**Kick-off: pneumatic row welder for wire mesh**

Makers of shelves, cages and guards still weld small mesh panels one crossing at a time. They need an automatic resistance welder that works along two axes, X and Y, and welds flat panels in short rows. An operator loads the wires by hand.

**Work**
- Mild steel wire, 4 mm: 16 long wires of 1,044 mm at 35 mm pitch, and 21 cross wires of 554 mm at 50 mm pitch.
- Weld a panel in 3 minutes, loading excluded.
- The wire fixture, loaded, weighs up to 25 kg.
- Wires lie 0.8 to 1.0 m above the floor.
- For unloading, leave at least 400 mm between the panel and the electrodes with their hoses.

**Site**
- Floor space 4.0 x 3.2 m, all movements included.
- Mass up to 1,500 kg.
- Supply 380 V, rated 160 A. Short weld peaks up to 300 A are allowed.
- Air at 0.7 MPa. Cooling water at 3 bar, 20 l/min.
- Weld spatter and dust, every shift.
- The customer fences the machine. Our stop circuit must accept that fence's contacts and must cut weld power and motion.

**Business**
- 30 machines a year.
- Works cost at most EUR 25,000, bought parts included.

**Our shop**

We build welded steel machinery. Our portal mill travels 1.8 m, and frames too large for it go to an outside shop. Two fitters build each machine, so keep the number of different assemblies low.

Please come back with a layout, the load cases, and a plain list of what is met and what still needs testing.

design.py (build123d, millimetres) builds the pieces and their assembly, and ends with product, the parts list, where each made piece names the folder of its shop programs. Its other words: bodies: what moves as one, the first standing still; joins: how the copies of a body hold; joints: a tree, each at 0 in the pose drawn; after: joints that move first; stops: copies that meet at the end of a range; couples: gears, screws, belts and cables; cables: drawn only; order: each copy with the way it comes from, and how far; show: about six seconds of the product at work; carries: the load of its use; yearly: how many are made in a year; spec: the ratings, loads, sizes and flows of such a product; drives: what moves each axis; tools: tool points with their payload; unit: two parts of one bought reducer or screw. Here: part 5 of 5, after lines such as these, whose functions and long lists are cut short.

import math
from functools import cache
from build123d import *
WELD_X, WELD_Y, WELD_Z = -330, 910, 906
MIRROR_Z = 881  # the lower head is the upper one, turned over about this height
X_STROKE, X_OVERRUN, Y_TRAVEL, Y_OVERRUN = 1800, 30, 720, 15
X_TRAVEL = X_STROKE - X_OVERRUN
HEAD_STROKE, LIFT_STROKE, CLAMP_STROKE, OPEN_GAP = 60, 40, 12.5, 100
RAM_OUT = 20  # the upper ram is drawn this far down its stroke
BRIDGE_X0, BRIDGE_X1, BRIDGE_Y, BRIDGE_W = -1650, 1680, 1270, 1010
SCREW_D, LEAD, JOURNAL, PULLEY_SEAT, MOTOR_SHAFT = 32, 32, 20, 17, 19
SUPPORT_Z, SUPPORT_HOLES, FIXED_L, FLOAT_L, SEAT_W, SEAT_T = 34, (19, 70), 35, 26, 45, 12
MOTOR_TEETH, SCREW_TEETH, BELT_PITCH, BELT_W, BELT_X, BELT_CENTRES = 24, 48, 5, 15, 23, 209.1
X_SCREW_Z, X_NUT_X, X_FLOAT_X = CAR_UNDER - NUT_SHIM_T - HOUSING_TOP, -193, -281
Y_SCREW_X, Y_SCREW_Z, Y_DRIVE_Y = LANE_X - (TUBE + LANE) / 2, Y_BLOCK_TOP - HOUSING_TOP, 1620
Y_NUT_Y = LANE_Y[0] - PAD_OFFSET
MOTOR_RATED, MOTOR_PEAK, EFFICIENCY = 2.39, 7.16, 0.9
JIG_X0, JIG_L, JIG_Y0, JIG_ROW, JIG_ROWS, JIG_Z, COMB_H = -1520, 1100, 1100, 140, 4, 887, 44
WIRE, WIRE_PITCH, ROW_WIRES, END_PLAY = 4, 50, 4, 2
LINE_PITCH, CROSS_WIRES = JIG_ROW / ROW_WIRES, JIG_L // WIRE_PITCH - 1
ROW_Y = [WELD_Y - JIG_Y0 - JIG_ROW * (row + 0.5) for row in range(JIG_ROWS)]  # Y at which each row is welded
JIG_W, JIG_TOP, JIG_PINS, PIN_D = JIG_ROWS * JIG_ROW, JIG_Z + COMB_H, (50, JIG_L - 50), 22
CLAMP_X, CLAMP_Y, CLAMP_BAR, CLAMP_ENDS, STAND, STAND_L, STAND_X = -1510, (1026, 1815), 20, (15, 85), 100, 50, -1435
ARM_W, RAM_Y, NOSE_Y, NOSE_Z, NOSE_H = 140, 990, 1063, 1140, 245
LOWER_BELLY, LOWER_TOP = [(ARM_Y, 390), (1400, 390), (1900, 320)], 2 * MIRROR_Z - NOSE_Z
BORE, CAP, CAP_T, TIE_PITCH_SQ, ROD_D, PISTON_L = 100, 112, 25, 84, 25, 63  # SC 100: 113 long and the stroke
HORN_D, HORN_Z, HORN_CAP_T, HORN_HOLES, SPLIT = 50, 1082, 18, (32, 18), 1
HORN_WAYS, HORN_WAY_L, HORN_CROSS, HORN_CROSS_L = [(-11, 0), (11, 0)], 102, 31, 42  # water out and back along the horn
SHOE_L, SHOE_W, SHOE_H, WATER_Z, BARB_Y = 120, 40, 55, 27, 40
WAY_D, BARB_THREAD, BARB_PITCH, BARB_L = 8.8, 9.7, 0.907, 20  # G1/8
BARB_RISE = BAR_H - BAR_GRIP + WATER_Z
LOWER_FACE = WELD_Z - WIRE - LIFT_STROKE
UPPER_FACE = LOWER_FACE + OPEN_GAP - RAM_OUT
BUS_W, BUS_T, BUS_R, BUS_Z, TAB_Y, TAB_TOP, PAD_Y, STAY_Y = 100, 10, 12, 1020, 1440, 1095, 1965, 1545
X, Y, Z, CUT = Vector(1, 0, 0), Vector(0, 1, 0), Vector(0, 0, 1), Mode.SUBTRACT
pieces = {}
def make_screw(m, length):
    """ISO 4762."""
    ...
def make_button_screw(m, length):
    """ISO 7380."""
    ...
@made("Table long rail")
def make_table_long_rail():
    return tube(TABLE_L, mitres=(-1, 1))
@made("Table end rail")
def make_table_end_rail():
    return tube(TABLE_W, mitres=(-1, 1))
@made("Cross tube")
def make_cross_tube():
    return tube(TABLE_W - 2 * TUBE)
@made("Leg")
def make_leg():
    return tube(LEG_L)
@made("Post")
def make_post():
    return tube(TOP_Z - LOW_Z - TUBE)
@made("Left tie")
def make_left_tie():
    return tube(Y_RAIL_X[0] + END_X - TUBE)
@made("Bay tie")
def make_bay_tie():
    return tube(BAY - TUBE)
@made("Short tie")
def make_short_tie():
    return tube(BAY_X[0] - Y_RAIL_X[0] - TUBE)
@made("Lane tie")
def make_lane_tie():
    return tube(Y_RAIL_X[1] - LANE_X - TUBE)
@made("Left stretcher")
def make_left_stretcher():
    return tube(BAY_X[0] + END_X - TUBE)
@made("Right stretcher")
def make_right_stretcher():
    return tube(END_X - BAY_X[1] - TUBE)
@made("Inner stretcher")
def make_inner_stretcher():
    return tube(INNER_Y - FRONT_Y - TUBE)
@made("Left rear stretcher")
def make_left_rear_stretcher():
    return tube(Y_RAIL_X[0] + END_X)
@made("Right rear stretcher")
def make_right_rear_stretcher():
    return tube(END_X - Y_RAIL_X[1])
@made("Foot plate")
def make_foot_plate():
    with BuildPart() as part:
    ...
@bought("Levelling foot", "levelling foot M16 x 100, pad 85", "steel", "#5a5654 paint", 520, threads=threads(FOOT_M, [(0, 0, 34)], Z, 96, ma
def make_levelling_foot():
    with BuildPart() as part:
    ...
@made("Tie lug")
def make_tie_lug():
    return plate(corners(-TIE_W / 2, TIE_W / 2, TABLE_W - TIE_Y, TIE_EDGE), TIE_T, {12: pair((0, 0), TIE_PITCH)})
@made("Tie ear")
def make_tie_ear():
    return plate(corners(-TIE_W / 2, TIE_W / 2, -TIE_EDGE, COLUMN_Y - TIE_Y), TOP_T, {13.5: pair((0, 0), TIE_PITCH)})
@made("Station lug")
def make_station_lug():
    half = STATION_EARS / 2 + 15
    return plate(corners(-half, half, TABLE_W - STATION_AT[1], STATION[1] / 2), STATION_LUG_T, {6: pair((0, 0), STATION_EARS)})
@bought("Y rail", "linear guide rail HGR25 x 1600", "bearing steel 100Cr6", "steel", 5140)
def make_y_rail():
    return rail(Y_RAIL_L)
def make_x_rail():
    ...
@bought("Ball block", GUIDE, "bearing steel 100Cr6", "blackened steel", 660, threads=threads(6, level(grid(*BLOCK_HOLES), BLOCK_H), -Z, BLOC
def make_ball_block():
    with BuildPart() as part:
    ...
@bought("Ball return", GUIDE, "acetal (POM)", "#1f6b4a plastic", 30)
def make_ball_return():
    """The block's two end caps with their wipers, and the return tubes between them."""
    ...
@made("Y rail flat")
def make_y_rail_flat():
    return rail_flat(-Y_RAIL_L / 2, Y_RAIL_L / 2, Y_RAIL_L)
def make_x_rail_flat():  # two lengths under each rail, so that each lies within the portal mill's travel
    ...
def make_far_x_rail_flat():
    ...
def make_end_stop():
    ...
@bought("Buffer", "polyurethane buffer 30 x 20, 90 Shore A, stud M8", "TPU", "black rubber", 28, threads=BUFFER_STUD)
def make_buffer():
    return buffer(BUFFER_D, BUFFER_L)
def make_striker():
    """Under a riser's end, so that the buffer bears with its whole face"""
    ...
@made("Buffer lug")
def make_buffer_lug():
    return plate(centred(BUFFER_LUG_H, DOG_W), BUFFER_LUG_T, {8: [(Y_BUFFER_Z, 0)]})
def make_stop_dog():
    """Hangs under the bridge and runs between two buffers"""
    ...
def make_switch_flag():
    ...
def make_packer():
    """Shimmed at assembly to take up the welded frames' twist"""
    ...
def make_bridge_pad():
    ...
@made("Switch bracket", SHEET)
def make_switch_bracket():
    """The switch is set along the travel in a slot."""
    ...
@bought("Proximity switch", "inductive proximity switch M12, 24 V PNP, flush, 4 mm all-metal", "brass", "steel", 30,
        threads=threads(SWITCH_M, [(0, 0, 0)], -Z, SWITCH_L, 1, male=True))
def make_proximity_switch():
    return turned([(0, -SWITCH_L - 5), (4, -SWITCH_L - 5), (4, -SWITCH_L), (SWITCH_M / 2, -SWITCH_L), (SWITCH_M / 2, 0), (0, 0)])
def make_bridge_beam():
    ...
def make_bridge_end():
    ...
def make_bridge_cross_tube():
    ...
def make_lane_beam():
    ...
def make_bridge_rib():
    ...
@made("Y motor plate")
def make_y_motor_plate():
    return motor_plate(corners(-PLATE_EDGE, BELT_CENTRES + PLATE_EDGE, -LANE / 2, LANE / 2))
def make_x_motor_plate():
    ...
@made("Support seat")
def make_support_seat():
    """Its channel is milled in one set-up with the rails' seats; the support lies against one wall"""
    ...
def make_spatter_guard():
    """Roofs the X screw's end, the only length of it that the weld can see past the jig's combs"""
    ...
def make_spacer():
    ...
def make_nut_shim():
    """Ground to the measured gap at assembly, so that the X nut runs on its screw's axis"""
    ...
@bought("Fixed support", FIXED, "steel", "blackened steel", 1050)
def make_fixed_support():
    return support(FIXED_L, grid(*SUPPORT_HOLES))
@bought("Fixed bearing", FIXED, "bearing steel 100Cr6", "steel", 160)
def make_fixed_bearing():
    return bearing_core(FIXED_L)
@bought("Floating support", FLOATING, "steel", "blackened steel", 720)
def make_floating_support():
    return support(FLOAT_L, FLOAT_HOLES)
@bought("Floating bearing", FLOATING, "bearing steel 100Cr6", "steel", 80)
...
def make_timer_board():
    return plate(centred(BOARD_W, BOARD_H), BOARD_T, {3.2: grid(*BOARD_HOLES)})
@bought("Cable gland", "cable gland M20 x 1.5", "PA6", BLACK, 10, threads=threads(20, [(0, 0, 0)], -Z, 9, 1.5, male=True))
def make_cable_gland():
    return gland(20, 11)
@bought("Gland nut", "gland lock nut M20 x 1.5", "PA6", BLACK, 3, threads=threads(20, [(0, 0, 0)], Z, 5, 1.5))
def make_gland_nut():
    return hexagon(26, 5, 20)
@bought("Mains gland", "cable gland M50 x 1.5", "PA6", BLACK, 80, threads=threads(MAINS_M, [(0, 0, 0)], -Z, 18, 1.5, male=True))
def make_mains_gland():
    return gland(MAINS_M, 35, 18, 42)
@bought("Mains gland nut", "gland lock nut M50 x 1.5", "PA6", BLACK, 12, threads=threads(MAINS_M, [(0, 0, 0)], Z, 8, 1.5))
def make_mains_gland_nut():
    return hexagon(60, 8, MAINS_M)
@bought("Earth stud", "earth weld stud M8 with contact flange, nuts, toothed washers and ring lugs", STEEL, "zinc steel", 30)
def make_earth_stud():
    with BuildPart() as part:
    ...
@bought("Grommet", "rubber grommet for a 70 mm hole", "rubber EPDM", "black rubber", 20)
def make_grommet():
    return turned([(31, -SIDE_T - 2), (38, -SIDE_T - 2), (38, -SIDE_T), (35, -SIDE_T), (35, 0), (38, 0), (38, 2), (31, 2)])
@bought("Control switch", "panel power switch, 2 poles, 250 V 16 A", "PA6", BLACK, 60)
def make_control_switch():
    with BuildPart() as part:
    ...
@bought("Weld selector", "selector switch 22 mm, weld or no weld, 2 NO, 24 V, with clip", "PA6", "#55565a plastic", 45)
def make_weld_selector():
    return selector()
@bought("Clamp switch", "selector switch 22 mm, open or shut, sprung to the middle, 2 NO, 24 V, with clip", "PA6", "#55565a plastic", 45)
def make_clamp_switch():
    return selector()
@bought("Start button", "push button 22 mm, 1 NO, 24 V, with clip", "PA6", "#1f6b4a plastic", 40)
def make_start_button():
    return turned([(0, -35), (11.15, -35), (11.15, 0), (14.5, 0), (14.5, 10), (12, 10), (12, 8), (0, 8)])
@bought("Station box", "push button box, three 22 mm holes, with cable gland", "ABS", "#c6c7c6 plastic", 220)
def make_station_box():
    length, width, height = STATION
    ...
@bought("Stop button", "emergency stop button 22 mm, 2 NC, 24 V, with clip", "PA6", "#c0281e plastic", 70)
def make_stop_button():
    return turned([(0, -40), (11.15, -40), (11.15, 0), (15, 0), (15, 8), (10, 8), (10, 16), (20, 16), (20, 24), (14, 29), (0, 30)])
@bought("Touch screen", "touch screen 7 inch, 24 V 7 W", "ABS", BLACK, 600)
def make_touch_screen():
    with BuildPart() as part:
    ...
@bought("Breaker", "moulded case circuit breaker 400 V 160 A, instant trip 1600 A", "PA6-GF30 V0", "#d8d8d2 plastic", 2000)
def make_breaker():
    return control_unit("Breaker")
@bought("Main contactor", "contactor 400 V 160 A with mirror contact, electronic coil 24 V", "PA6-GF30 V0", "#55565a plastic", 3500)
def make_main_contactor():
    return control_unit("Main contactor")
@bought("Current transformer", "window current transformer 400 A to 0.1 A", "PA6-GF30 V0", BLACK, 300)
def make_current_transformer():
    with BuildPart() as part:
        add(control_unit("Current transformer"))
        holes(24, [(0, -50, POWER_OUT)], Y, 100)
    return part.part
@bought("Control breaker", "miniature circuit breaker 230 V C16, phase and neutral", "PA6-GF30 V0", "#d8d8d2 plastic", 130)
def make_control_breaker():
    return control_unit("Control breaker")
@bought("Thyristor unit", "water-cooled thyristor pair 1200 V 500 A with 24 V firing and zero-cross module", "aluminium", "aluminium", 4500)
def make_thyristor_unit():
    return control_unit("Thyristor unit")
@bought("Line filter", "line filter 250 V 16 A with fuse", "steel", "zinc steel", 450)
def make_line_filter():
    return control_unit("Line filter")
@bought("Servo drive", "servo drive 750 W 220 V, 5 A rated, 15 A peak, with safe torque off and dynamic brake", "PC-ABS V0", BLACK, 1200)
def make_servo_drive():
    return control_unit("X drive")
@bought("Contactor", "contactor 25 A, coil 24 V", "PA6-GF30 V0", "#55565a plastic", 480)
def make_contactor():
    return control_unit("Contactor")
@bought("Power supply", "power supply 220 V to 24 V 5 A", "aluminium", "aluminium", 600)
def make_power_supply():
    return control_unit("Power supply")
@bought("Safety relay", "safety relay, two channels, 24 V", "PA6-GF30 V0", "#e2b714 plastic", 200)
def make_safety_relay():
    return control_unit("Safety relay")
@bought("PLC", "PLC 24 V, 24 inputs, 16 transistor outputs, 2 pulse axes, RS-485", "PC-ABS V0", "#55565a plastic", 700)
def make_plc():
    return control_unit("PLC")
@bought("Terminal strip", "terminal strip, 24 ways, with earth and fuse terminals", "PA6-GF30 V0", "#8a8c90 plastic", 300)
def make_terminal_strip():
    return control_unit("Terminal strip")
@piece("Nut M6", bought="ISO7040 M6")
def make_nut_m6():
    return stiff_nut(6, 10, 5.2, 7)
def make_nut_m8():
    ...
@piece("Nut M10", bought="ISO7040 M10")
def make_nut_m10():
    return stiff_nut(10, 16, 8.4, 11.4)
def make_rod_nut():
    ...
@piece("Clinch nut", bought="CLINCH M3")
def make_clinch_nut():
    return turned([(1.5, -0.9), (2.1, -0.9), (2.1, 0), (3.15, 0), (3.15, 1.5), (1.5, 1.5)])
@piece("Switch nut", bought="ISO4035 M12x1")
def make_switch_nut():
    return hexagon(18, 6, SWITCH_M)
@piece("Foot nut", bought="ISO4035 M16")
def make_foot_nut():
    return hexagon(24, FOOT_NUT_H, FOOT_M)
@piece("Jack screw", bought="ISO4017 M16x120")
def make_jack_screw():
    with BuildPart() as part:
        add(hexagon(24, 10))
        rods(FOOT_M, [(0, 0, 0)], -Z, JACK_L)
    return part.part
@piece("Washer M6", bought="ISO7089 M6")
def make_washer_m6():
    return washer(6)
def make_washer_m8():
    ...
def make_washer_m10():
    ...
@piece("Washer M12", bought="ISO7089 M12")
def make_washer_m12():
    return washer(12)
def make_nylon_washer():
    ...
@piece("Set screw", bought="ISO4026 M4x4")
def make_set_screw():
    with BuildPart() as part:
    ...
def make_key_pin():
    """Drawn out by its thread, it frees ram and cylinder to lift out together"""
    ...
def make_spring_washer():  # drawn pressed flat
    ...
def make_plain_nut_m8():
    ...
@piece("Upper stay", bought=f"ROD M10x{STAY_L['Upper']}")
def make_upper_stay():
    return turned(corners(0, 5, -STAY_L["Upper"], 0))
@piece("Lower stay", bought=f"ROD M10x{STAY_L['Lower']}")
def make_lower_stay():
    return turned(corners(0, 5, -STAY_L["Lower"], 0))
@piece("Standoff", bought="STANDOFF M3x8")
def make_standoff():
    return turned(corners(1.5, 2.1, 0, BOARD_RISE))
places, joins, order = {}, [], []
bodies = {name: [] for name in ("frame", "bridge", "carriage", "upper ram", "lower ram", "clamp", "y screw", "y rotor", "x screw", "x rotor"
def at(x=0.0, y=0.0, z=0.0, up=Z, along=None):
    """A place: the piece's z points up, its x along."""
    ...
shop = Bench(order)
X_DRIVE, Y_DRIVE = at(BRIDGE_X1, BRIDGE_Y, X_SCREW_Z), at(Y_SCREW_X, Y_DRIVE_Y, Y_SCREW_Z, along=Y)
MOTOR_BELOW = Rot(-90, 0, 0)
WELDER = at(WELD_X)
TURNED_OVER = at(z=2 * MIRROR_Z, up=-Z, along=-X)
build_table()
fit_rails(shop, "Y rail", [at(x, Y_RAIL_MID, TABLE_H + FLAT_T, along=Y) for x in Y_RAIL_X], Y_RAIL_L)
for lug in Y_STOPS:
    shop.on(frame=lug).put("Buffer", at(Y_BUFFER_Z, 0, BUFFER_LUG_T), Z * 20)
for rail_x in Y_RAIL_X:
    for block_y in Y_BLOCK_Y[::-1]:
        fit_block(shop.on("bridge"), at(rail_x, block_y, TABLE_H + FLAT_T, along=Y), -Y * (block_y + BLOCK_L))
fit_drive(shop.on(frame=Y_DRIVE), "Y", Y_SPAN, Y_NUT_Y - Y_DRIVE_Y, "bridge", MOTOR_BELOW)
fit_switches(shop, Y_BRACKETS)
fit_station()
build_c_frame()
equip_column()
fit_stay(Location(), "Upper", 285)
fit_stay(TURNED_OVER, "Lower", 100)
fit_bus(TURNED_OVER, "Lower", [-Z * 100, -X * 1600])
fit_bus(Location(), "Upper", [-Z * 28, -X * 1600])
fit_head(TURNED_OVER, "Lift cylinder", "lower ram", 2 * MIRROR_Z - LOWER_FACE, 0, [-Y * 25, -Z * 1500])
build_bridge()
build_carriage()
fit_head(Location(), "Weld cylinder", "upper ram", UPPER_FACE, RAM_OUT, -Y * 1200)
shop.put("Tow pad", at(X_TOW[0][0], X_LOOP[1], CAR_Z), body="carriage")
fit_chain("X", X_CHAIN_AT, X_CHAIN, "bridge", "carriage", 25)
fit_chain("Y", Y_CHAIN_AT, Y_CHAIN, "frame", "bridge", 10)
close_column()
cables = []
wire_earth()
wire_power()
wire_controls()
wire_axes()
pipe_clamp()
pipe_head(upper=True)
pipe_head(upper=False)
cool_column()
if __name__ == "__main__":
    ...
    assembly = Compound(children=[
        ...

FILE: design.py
        *[place * make_spring_washer() for place in places["Spring washer"]],  # Spring washer
        *[place * make_plain_nut_m8() for place in places["Plain nut M8"]],  # Plain nut M8
        *[place * make_nylon_washer() for place in places["Nylon washer"]],  # Nylon washer
        *[place * make_head_housing() for place in places["Head housing"]],  # Head housing
        *[place * make_lift_cylinder_front() for place in places["Lift cylinder front"]],  # Lift cylinder front
        *[place * make_lift_cylinder_barrel() for place in places["Lift cylinder barrel"]],  # Lift cylinder barrel
        *[place * make_lift_cylinder_rear() for place in places["Lift cylinder rear"]],  # Lift cylinder rear
        *[place * make_lift_cylinder_tie_rod() for place in places["Lift cylinder tie rod"]],  # Lift cylinder tie rod
        *[place * make_lift_cylinder_piston() for place in places["Lift cylinder piston"]],  # Lift cylinder piston
        *[place * make_rod_nut() for place in places["Rod nut"]],  # Rod nut
        *[place * make_ram() for place in places["Ram"]],  # Ram
        *[place * make_ram_scraper() for place in places["Ram scraper"]],  # Ram scraper
        *[place * make_reed_switch() for place in places["Reed switch"]],  # Reed switch
        *[place * make_grease_nipple() for place in places["Grease nipple"]],  # Grease nipple
        *[place * make_key_pin() for place in places["Key pin"]],  # Key pin
        *[place * make_head_dowel() for place in places["Head dowel"]],  # Head dowel
        *[place * make_insulating_plate() for place in places["Insulating plate"]],  # Insulating plate
        *[place * make_holder() for place in places["Holder"]],  # Holder
        *[place * make_horn() for place in places["Horn"]],  # Horn
        *[place * make_water_plug() for place in places["Water plug"]],  # Water plug
        *[place * make_holder_cap() for place in places["Holder cap"]],  # Holder cap
        *[place * make_electrode_shoe() for place in places["Electrode shoe"]],  # Electrode shoe
        *[place * make_stem() for place in places["Stem"]],  # Stem
        *[place * make_bar_electrode() for place in places["Bar electrode"]],  # Bar electrode
        *[place * make_washer_m8() for place in places["Washer M8"]],  # Washer M8
        *[place * make_horn_cap() for place in places["Horn cap"]],  # Horn cap
        *[place * make_washer_m10() for place in places["Washer M10"]],  # Washer M10
        *[place * make_packer() for place in places["Packer"]],  # Packer
        *[place * make_bridge_end() for place in places["Bridge end"]],  # Bridge end
        *[place * make_bridge_beam() for place in places["Bridge beam"]],  # Bridge beam
        *[place * make_bridge_cross_tube() for place in places["Bridge cross tube"]],  # Bridge cross tube
        *[place * make_x_motor_plate() for place in places["X motor plate"]],  # X motor plate
        *[place * make_lane_beam() for place in places["Lane beam"]],  # Lane beam
        *[place * make_bridge_rib() for place in places["Bridge rib"]],  # Bridge rib
        *[place * make_bridge_pad() for place in places["Bridge pad"]],  # Bridge pad
        *[place * make_x_rail_flat() for place in places["X rail flat"]],  # X rail flat
        *[place * make_far_x_rail_flat() for place in places["Far X rail flat"]],  # Far X rail flat
        *[place * make_stop_dog() for place in places["Stop dog"]],  # Stop dog
        *[place * make_switch_flag() for place in places["Switch flag"]],  # Switch flag
        *[place * make_tow_lug() for place in places["Tow lug"]],  # Tow lug
        *[place * make_x_chain_tray() for place in places["X chain tray"]],  # X chain tray
        *[place * make_x_rail() for place in places["X rail"]],  # X rail
        *[place * make_x_ball_screw() for place in places["X ball screw"]],  # X ball screw
        *[place * make_x_ball_nut() for place in places["X ball nut"]],  # X ball nut
        *[place * make_spacer() for place in places["Spacer"]],  # Spacer
        *[place * make_spatter_guard() for place in places["Spatter guard"]],  # Spatter guard
        *[place * make_end_stop() for place in places["End stop"]],  # End stop
        *[place * make_carriage_beam() for place in places["Carriage beam"]],  # Carriage beam
        *[place * make_jig_bearer() for place in places["Jig bearer"]],  # Jig bearer
        *[place * make_slot_nut() for place in places["Slot nut"]],  # Slot nut
        *[place * make_jig_pin() for place in places["Jig pin"]],  # Jig pin
        *[place * make_short_side_profile() for place in places["Short side profile"]],  # Short side profile
        *[place * make_long_side_profile() for place in places["Long side profile"]],  # Long side profile
        *[place * make_left_carriage_plate() for place in places["Left carriage plate"]],  # Left carriage plate
        *[place * make_right_carriage_plate() for place in places["Right carriage plate"]],  # Right carriage plate
        *[place * make_riser() for place in places["Riser"]],  # Riser
        *[place * make_striker() for place in places["Striker"]],  # Striker
        *[place * make_profile_cap() for place in places["Profile cap"]],  # Profile cap
        *[place * make_clamp_stand() for place in places["Clamp stand"]],  # Clamp stand
        *[place * make_clamp_shelf() for place in places["Clamp shelf"]],  # Clamp shelf
        *[place * make_clamp_brace() for place in places["Clamp brace"]],  # Clamp brace
        *[place * make_tube_saddle() for place in places["Tube saddle"]],  # Tube saddle
        *[place * make_nut_m8() for place in places["Nut M8"]],  # Nut M8
        *[place * make_nut_shim() for place in places["Nut shim"]],  # Nut shim
        *[place * make_insulating_strip() for place in places["Insulating strip"]],  # Insulating strip
        *[place * make_side_comb() for place in places["Side comb"]],  # Side comb
        *[place * make_long_comb() for place in places["Long comb"]],  # Long comb
        *[place * make_end_comb() for place in places["End comb"]],  # End comb
        *[place * make_cross_comb() for place in places["Cross comb"]],  # Cross comb
        *[place * make_front_jig_flange() for place in places["Front jig flange"]],  # Front jig flange
        *[place * make_rear_jig_flange() for place in places["Rear jig flange"]],  # Rear jig flange
        *[place * make_clamp_cylinder() for place in places["Clamp cylinder"]],  # Clamp cylinder
        *[place * make_clamp_fitting() for place in places["Clamp fitting"]],  # Clamp fitting
        *[place * make_clamp_piston() for place in places["Clamp piston"]],  # Clamp piston
        *[place * make_clamp_beam() for place in places["Clamp beam"]],  # Clamp beam
        *[place * make_beam_sleeve() for place in places["Beam sleeve"]],  # Beam sleeve
        *[place * make_clamp_foot() for place in places["Clamp foot"]],  # Clamp foot
        *[place * make_line_wire() for place in places["Line wire"]],  # Line wire
        *[place * make_cross_wire() for place in places["Cross wire"]],  # Cross wire
        *[place * make_weld_cylinder_front() for place in places["Weld cylinder front"]],  # Weld cylinder front
        *[place * make_weld_cylinder_barrel() for place in places["Weld cylinder barrel"]],  # Weld cylinder barrel
        *[place * make_weld_cylinder_rear() for place in places["Weld cylinder rear"]],  # Weld cylinder rear
        *[place * make_weld_cylinder_tie_rod() for place in places["Weld cylinder tie rod"]],  # Weld cylinder tie rod
        *[place * make_weld_cylinder_piston() for place in places["Weld cylinder piston"]],  # Weld cylinder piston
        *[place * make_tow_pad() for place in places["Tow pad"]],  # Tow pad
        *[place * make_x_chain_run() for place in places["X chain run"]],  # X chain run
        *[place * make_x_chain_loop() for place in places["X chain loop"]],  # X chain loop
        *[place * make_y_chain_run() for place in places["Y chain run"]],  # Y chain run
        *[place * make_y_chain_loop() for place in places["Y chain loop"]],  # Y chain loop
        *[place * make_rear_cover() for place in places["Rear cover"]],  # Rear cover
        *[place * make_cabinet_cover() for place in places["Cabinet cover"]],  # Cabinet cover
        *[place * make_screw(3, 6) for place in places["Screw M3x6"]],  # Screw M3x6
        *[place * make_screw(4, 8) for place in places["Screw M4x8"]],  # Screw M4x8
        *[place * make_screw(4, 12) for place in places["Screw M4x12"]],  # Screw M4x12
        *[place * make_screw(5, 40) for place in places["Screw M5x40"]],  # Screw M5x40
        *[place * make_screw(5, 45) for place in places["Screw M5x45"]],  # Screw M5x45
        *[place * make_screw(6, 10) for place in places["Screw M6x10"]],  # Screw M6x10
        *[place * make_screw(6, 16) for place in places["Screw M6x16"]],  # Screw M6x16
        *[place * make_screw(6, 20) for place in places["Screw M6x20"]],  # Screw M6x20
        *[place * make_screw(6, 25) for place in places["Screw M6x25"]],  # Screw M6x25
        *[place * make_screw(6, 30) for place in places["Screw M6x30"]],  # Screw M6x30
        *[place * make_screw(6, 40) for place in places["Screw M6x40"]],  # Screw M6x40
        *[place * make_screw(8, 16) for place in places["Screw M8x16"]],  # Screw M8x16
        *[place * make_button_screw(8, 16) for place in places["Button screw M8x16"]],  # Button screw M8x16
        *[place * make_button_screw(8, 22) for place in places["Button screw M8x22"]],  # Button screw M8x22
        *[place * make_screw(8, 30) for place in places["Screw M8x30"]],  # Screw M8x30
        *[place * make_button_screw(8, 30) for place in places["Button screw M8x30"]],  # Button screw M8x30
        *[place * make_screw(8, 35) for place in places["Screw M8x35"]],  # Screw M8x35
        *[place * make_screw(8, 40) for place in places["Screw M8x40"]],  # Screw M8x40
        *[place * make_screw(8, 45) for place in places["Screw M8x45"]],  # Screw M8x45
        *[place * make_screw(8, 50) for place in places["Screw M8x50"]],  # Screw M8x50
        *[place * make_screw(8, 60) for place in places["Screw M8x60"]],  # Screw M8x60
        *[place * make_screw(8, 75) for place in places["Screw M8x75"]],  # Screw M8x75
        *[place * make_screw(8, 80) for place in places["Screw M8x80"]],  # Screw M8x80
        *[place * make_screw(10, 30) for place in places["Screw M10x30"]],  # Screw M10x30
        *[place * make_screw(10, 35) for place in places["Screw M10x35"]],  # Screw M10x35
        *[place * make_screw(10, 40) for place in places["Screw M10x40"]],  # Screw M10x40
        *[place * make_screw(12, 25) for place in places["Screw M12x25"]],  # Screw M12x25
        *[place * make_screw(12, 30) for place in places["Screw M12x30"]],  # Screw M12x30
        *[place * make_screw(12, 35) for place in places["Screw M12x35"]],  # Screw M12x35
    ])

BELT_RATIO = SCREW_TEETH / MOTOR_TEETH
THRUST = BELT_RATIO * 2000 * math.pi / LEAD * EFFICIENCY  # N at the nut for 1 N m at the motor
PISTON_AREA, ROD_AREA = math.pi / 4 * BORE ** 2, math.pi / 4 * ROD_D ** 2
SQUEEZE = WELD_Z + WIRE - UPPER_FACE


def weld_cycle(wire, row, seconds):
    """Brings four crossings under the bars, closes on them, and opens."""
    return [{"move": {"x": WELD_X - JIG_X0 - WIRE_X[wire], "y": ROW_Y[row]}, "seconds": seconds},
            {"move": {"lift": LIFT_STROKE, "z": SQUEEZE}, "seconds": 0.4}, {"move": {"lift": 0, "z": RAM_OUT}, "seconds": 0.4}]


def spindle_joints(axis, on, drive, swing, along):
    return [{"name": f"{axis} {part}", "type": "hinge", "on": on, "moves": f"{axis} {part}",
             "at": list((drive * swing * at(-SEAT_W / 2, y)).position), "axis": list(along)}
            for part, y in (("screw", 0), ("rotor", BELT_CENTRES))]


def water_flows(frame, face, out):
    """Through one head's horn, shoe and bus cooler, from just inside each barb."""
    tip = BARB_L - 2
    mouths = ([(u, WELD_Y + SPLIT + HORN_L + tip, HORN_Z - out) for u, _ in HORN_WAYS],
              [(SHOE_W / 2 + tip, WELD_Y + s * BARB_Y, face + BARB_RISE) for s in (1, -1)],
              [Y * (TAB_Y + BUS_T) + port + way * tip for port, way in ((COOLER_IN, X), (COOLER_OUT, Y))])
    return [{"of": "water", "bar": 3, "bore": 6, **{end: list((frame * Location(p)).position) for end, p in zip(("in", "out"), ends)}}
            for ends in mouths]


product = {
    "name": "Pneumatic XY row welder",
    "yearly": 30,
    "pieces": pieces,
    "bodies": bodies,
    "joins": joins,
    "joints": [
        {"name": "y", "type": "slide", "on": "frame", "moves": "bridge", "at": [Y_SCREW_X, Y_NUT_Y, Y_SCREW_Z], "axis": [0, 1, 0],
         "range": [-Y_TRAVEL, Y_OVERRUN]},
        # With the head open X is clear from end to end on every row; behind Y_ZONE the two zone switches keep the clamp stand off the head
        {"name": "x", "type": "slide", "on": "bridge", "moves": "carriage", "at": [X_NUT_X, BRIDGE_Y, X_SCREW_Z], "axis": [1, 0, 0],
         "range": [-X_OVERRUN, X_TRAVEL], "after": {"z": RAM_OUT, "y": ROW_Y[0]}},
        # The heads close only on a row of crossings, and X and Y run only while the reed switches report both open
        {"name": "z", "type": "slide", "on": "frame", "moves": "upper ram", "at": [WELD_X, RAM_Y, NOSE_Z], "axis": [0, 0, 1],
         "range": [RAM_OUT - HEAD_STROKE, RAM_OUT]},
        {"name": "lift", "type": "slide", "on": "frame", "moves": "lower ram", "at": [WELD_X, RAM_Y, LOWER_TOP], "axis": [0, 0, 1],
         "range": [0, LIFT_STROKE]},
        {"name": "clamp", "type": "slide", "on": "carriage", "moves": "clamp", "at": [CLAMP_X, CLAMP_Y[0], JIG_TOP], "axis": [0, 0, 1],
         "range": [0, CLAMP_STROKE]},
        *spindle_joints("y", "frame", Y_DRIVE, MOTOR_BELOW, Y), *spindle_joints("x", "bridge", X_DRIVE, Location(), X)],
    "stops": [
        {"joint": "y", "at": Y_OVERRUN, "between": ["Stop dog-1", "Buffer-3"]},
        {"joint": "y", "at": -Y_TRAVEL, "between": ["Stop dog-1", "Buffer-1"]},
        {"joint": "x", "at": -X_OVERRUN, "between": ["Striker-1", "Buffer-7"]},
        {"joint": "x", "at": X_TRAVEL, "between": ["Striker-3", "Buffer-5"]},
        {"joint": "z", "at": RAM_OUT, "between": ["Weld cylinder piston-1", "Weld cylinder rear-1"]},
        {"joint": "z", "at": RAM_OUT - HEAD_STROKE, "between": ["Weld cylinder piston-1", "Weld cylinder front-1"]},
        {"joint": "lift", "at": 0, "between": ["Lift cylinder piston-1", "Lift cylinder rear-1"]},
        {"joint": "lift", "at": LIFT_STROKE, "between": ["Lift cylinder piston-1", "Lift cylinder rear-1"]},
        {"joint": "clamp", "at": 0, "between": ["Clamp foot-1", "Front jig flange-1"]},
        *[{"joint": "clamp", "at": CLAMP_STROKE, "between": [f"Clamp piston-{k}", f"Clamp cylinder-{k}"]} for k in (1, 2)]],
    "couples": [couple for k, a in ((1, "y"), (2, "x")) for couple in (
        {"follows": f"{a} screw", "drive": a, "ratio": -360 / LEAD, "between": [f"{a.upper()} ball screw-1", f"{a.upper()} ball nut-1"],
         "unit": True},
        {"follows": f"{a} rotor", "drive": f"{a} screw", "between": [f"Motor pulley-{k}", f"Screw pulley-{k}"], "belt": f"Timing belt-{k}"})],
    "drives": [
        *[{"joint": a, "by": [f"Servo stator-{k}", f"Servo rotor-{k}"], "rated": round(MOTOR_RATED * THRUST),
           "peak": round(MOTOR_PEAK * THRUST), "speed": 600}
          for k, a in ((1, "y"), (2, "x"))],
        # Piston forces: friction in the ram's guide takes an eighth before the electrode
        {"joint": "z", "by": ["Weld cylinder barrel-1", "Weld cylinder piston-1"], "rated": round(0.5 * PISTON_AREA),
         "peak": round(0.6 * PISTON_AREA), "speed": 200},
        {"joint": "lift", "by": ["Lift cylinder barrel-1", "Lift cylinder piston-1"], "rated": round(0.7 * (PISTON_AREA - ROD_AREA)),
         "peak": round(0.8 * (PISTON_AREA - ROD_AREA)), "speed": 100},
        {"joint": "clamp", "by": ["Clamp cylinder-1", "Clamp piston-1"], "rated": 1150, "peak": 1380,
         "speed": 50}],  # both 40 mm cylinders drive it, at 0.5 and 0.6 MPa
    "tools": [{"on": "Long comb-2", "at": [JIG_X0 + JIG_L / 2, JIG_Y0 + JIG_W / 2, WELD_Z], "payload_kg": 25}],
    "carries": [{"on": ["Long comb-1", "Long comb-2", "Long comb-3"], "newtons": 250}],
    "cables": cables,
    "order": order,
    "show": [{"move": {"z": RAM_OUT, "clamp": CLAMP_STROKE}, "seconds": 0.25}, {"move": {"clamp": 0}, "seconds": 0.25},
             *weld_cycle(0, 0, 0.6), *weld_cycle(CROSS_WIRES // 2, 1, 0.9), *weld_cycle(CROSS_WIRES - 1, JIG_ROWS - 1, 1),
             {"move": {"x": 0, "y": 0}, "seconds": 2}],
    "spec": {"grams": 1300000,
             "volts": 380,
             "loads": [{"on": f"Bar electrode-{k}", "newtons": round(0.5 * PISTON_AREA), "way": [0, 0, way]}
                       for k, way in ((1, -1), (2, 1))],  # the weld force
             "flows": water_flows(WELDER, UPPER_FACE, RAM_OUT) + water_flows(WELDER * TURNED_OVER, 2 * MIRROR_Z - LOWER_FACE, 0)},
}
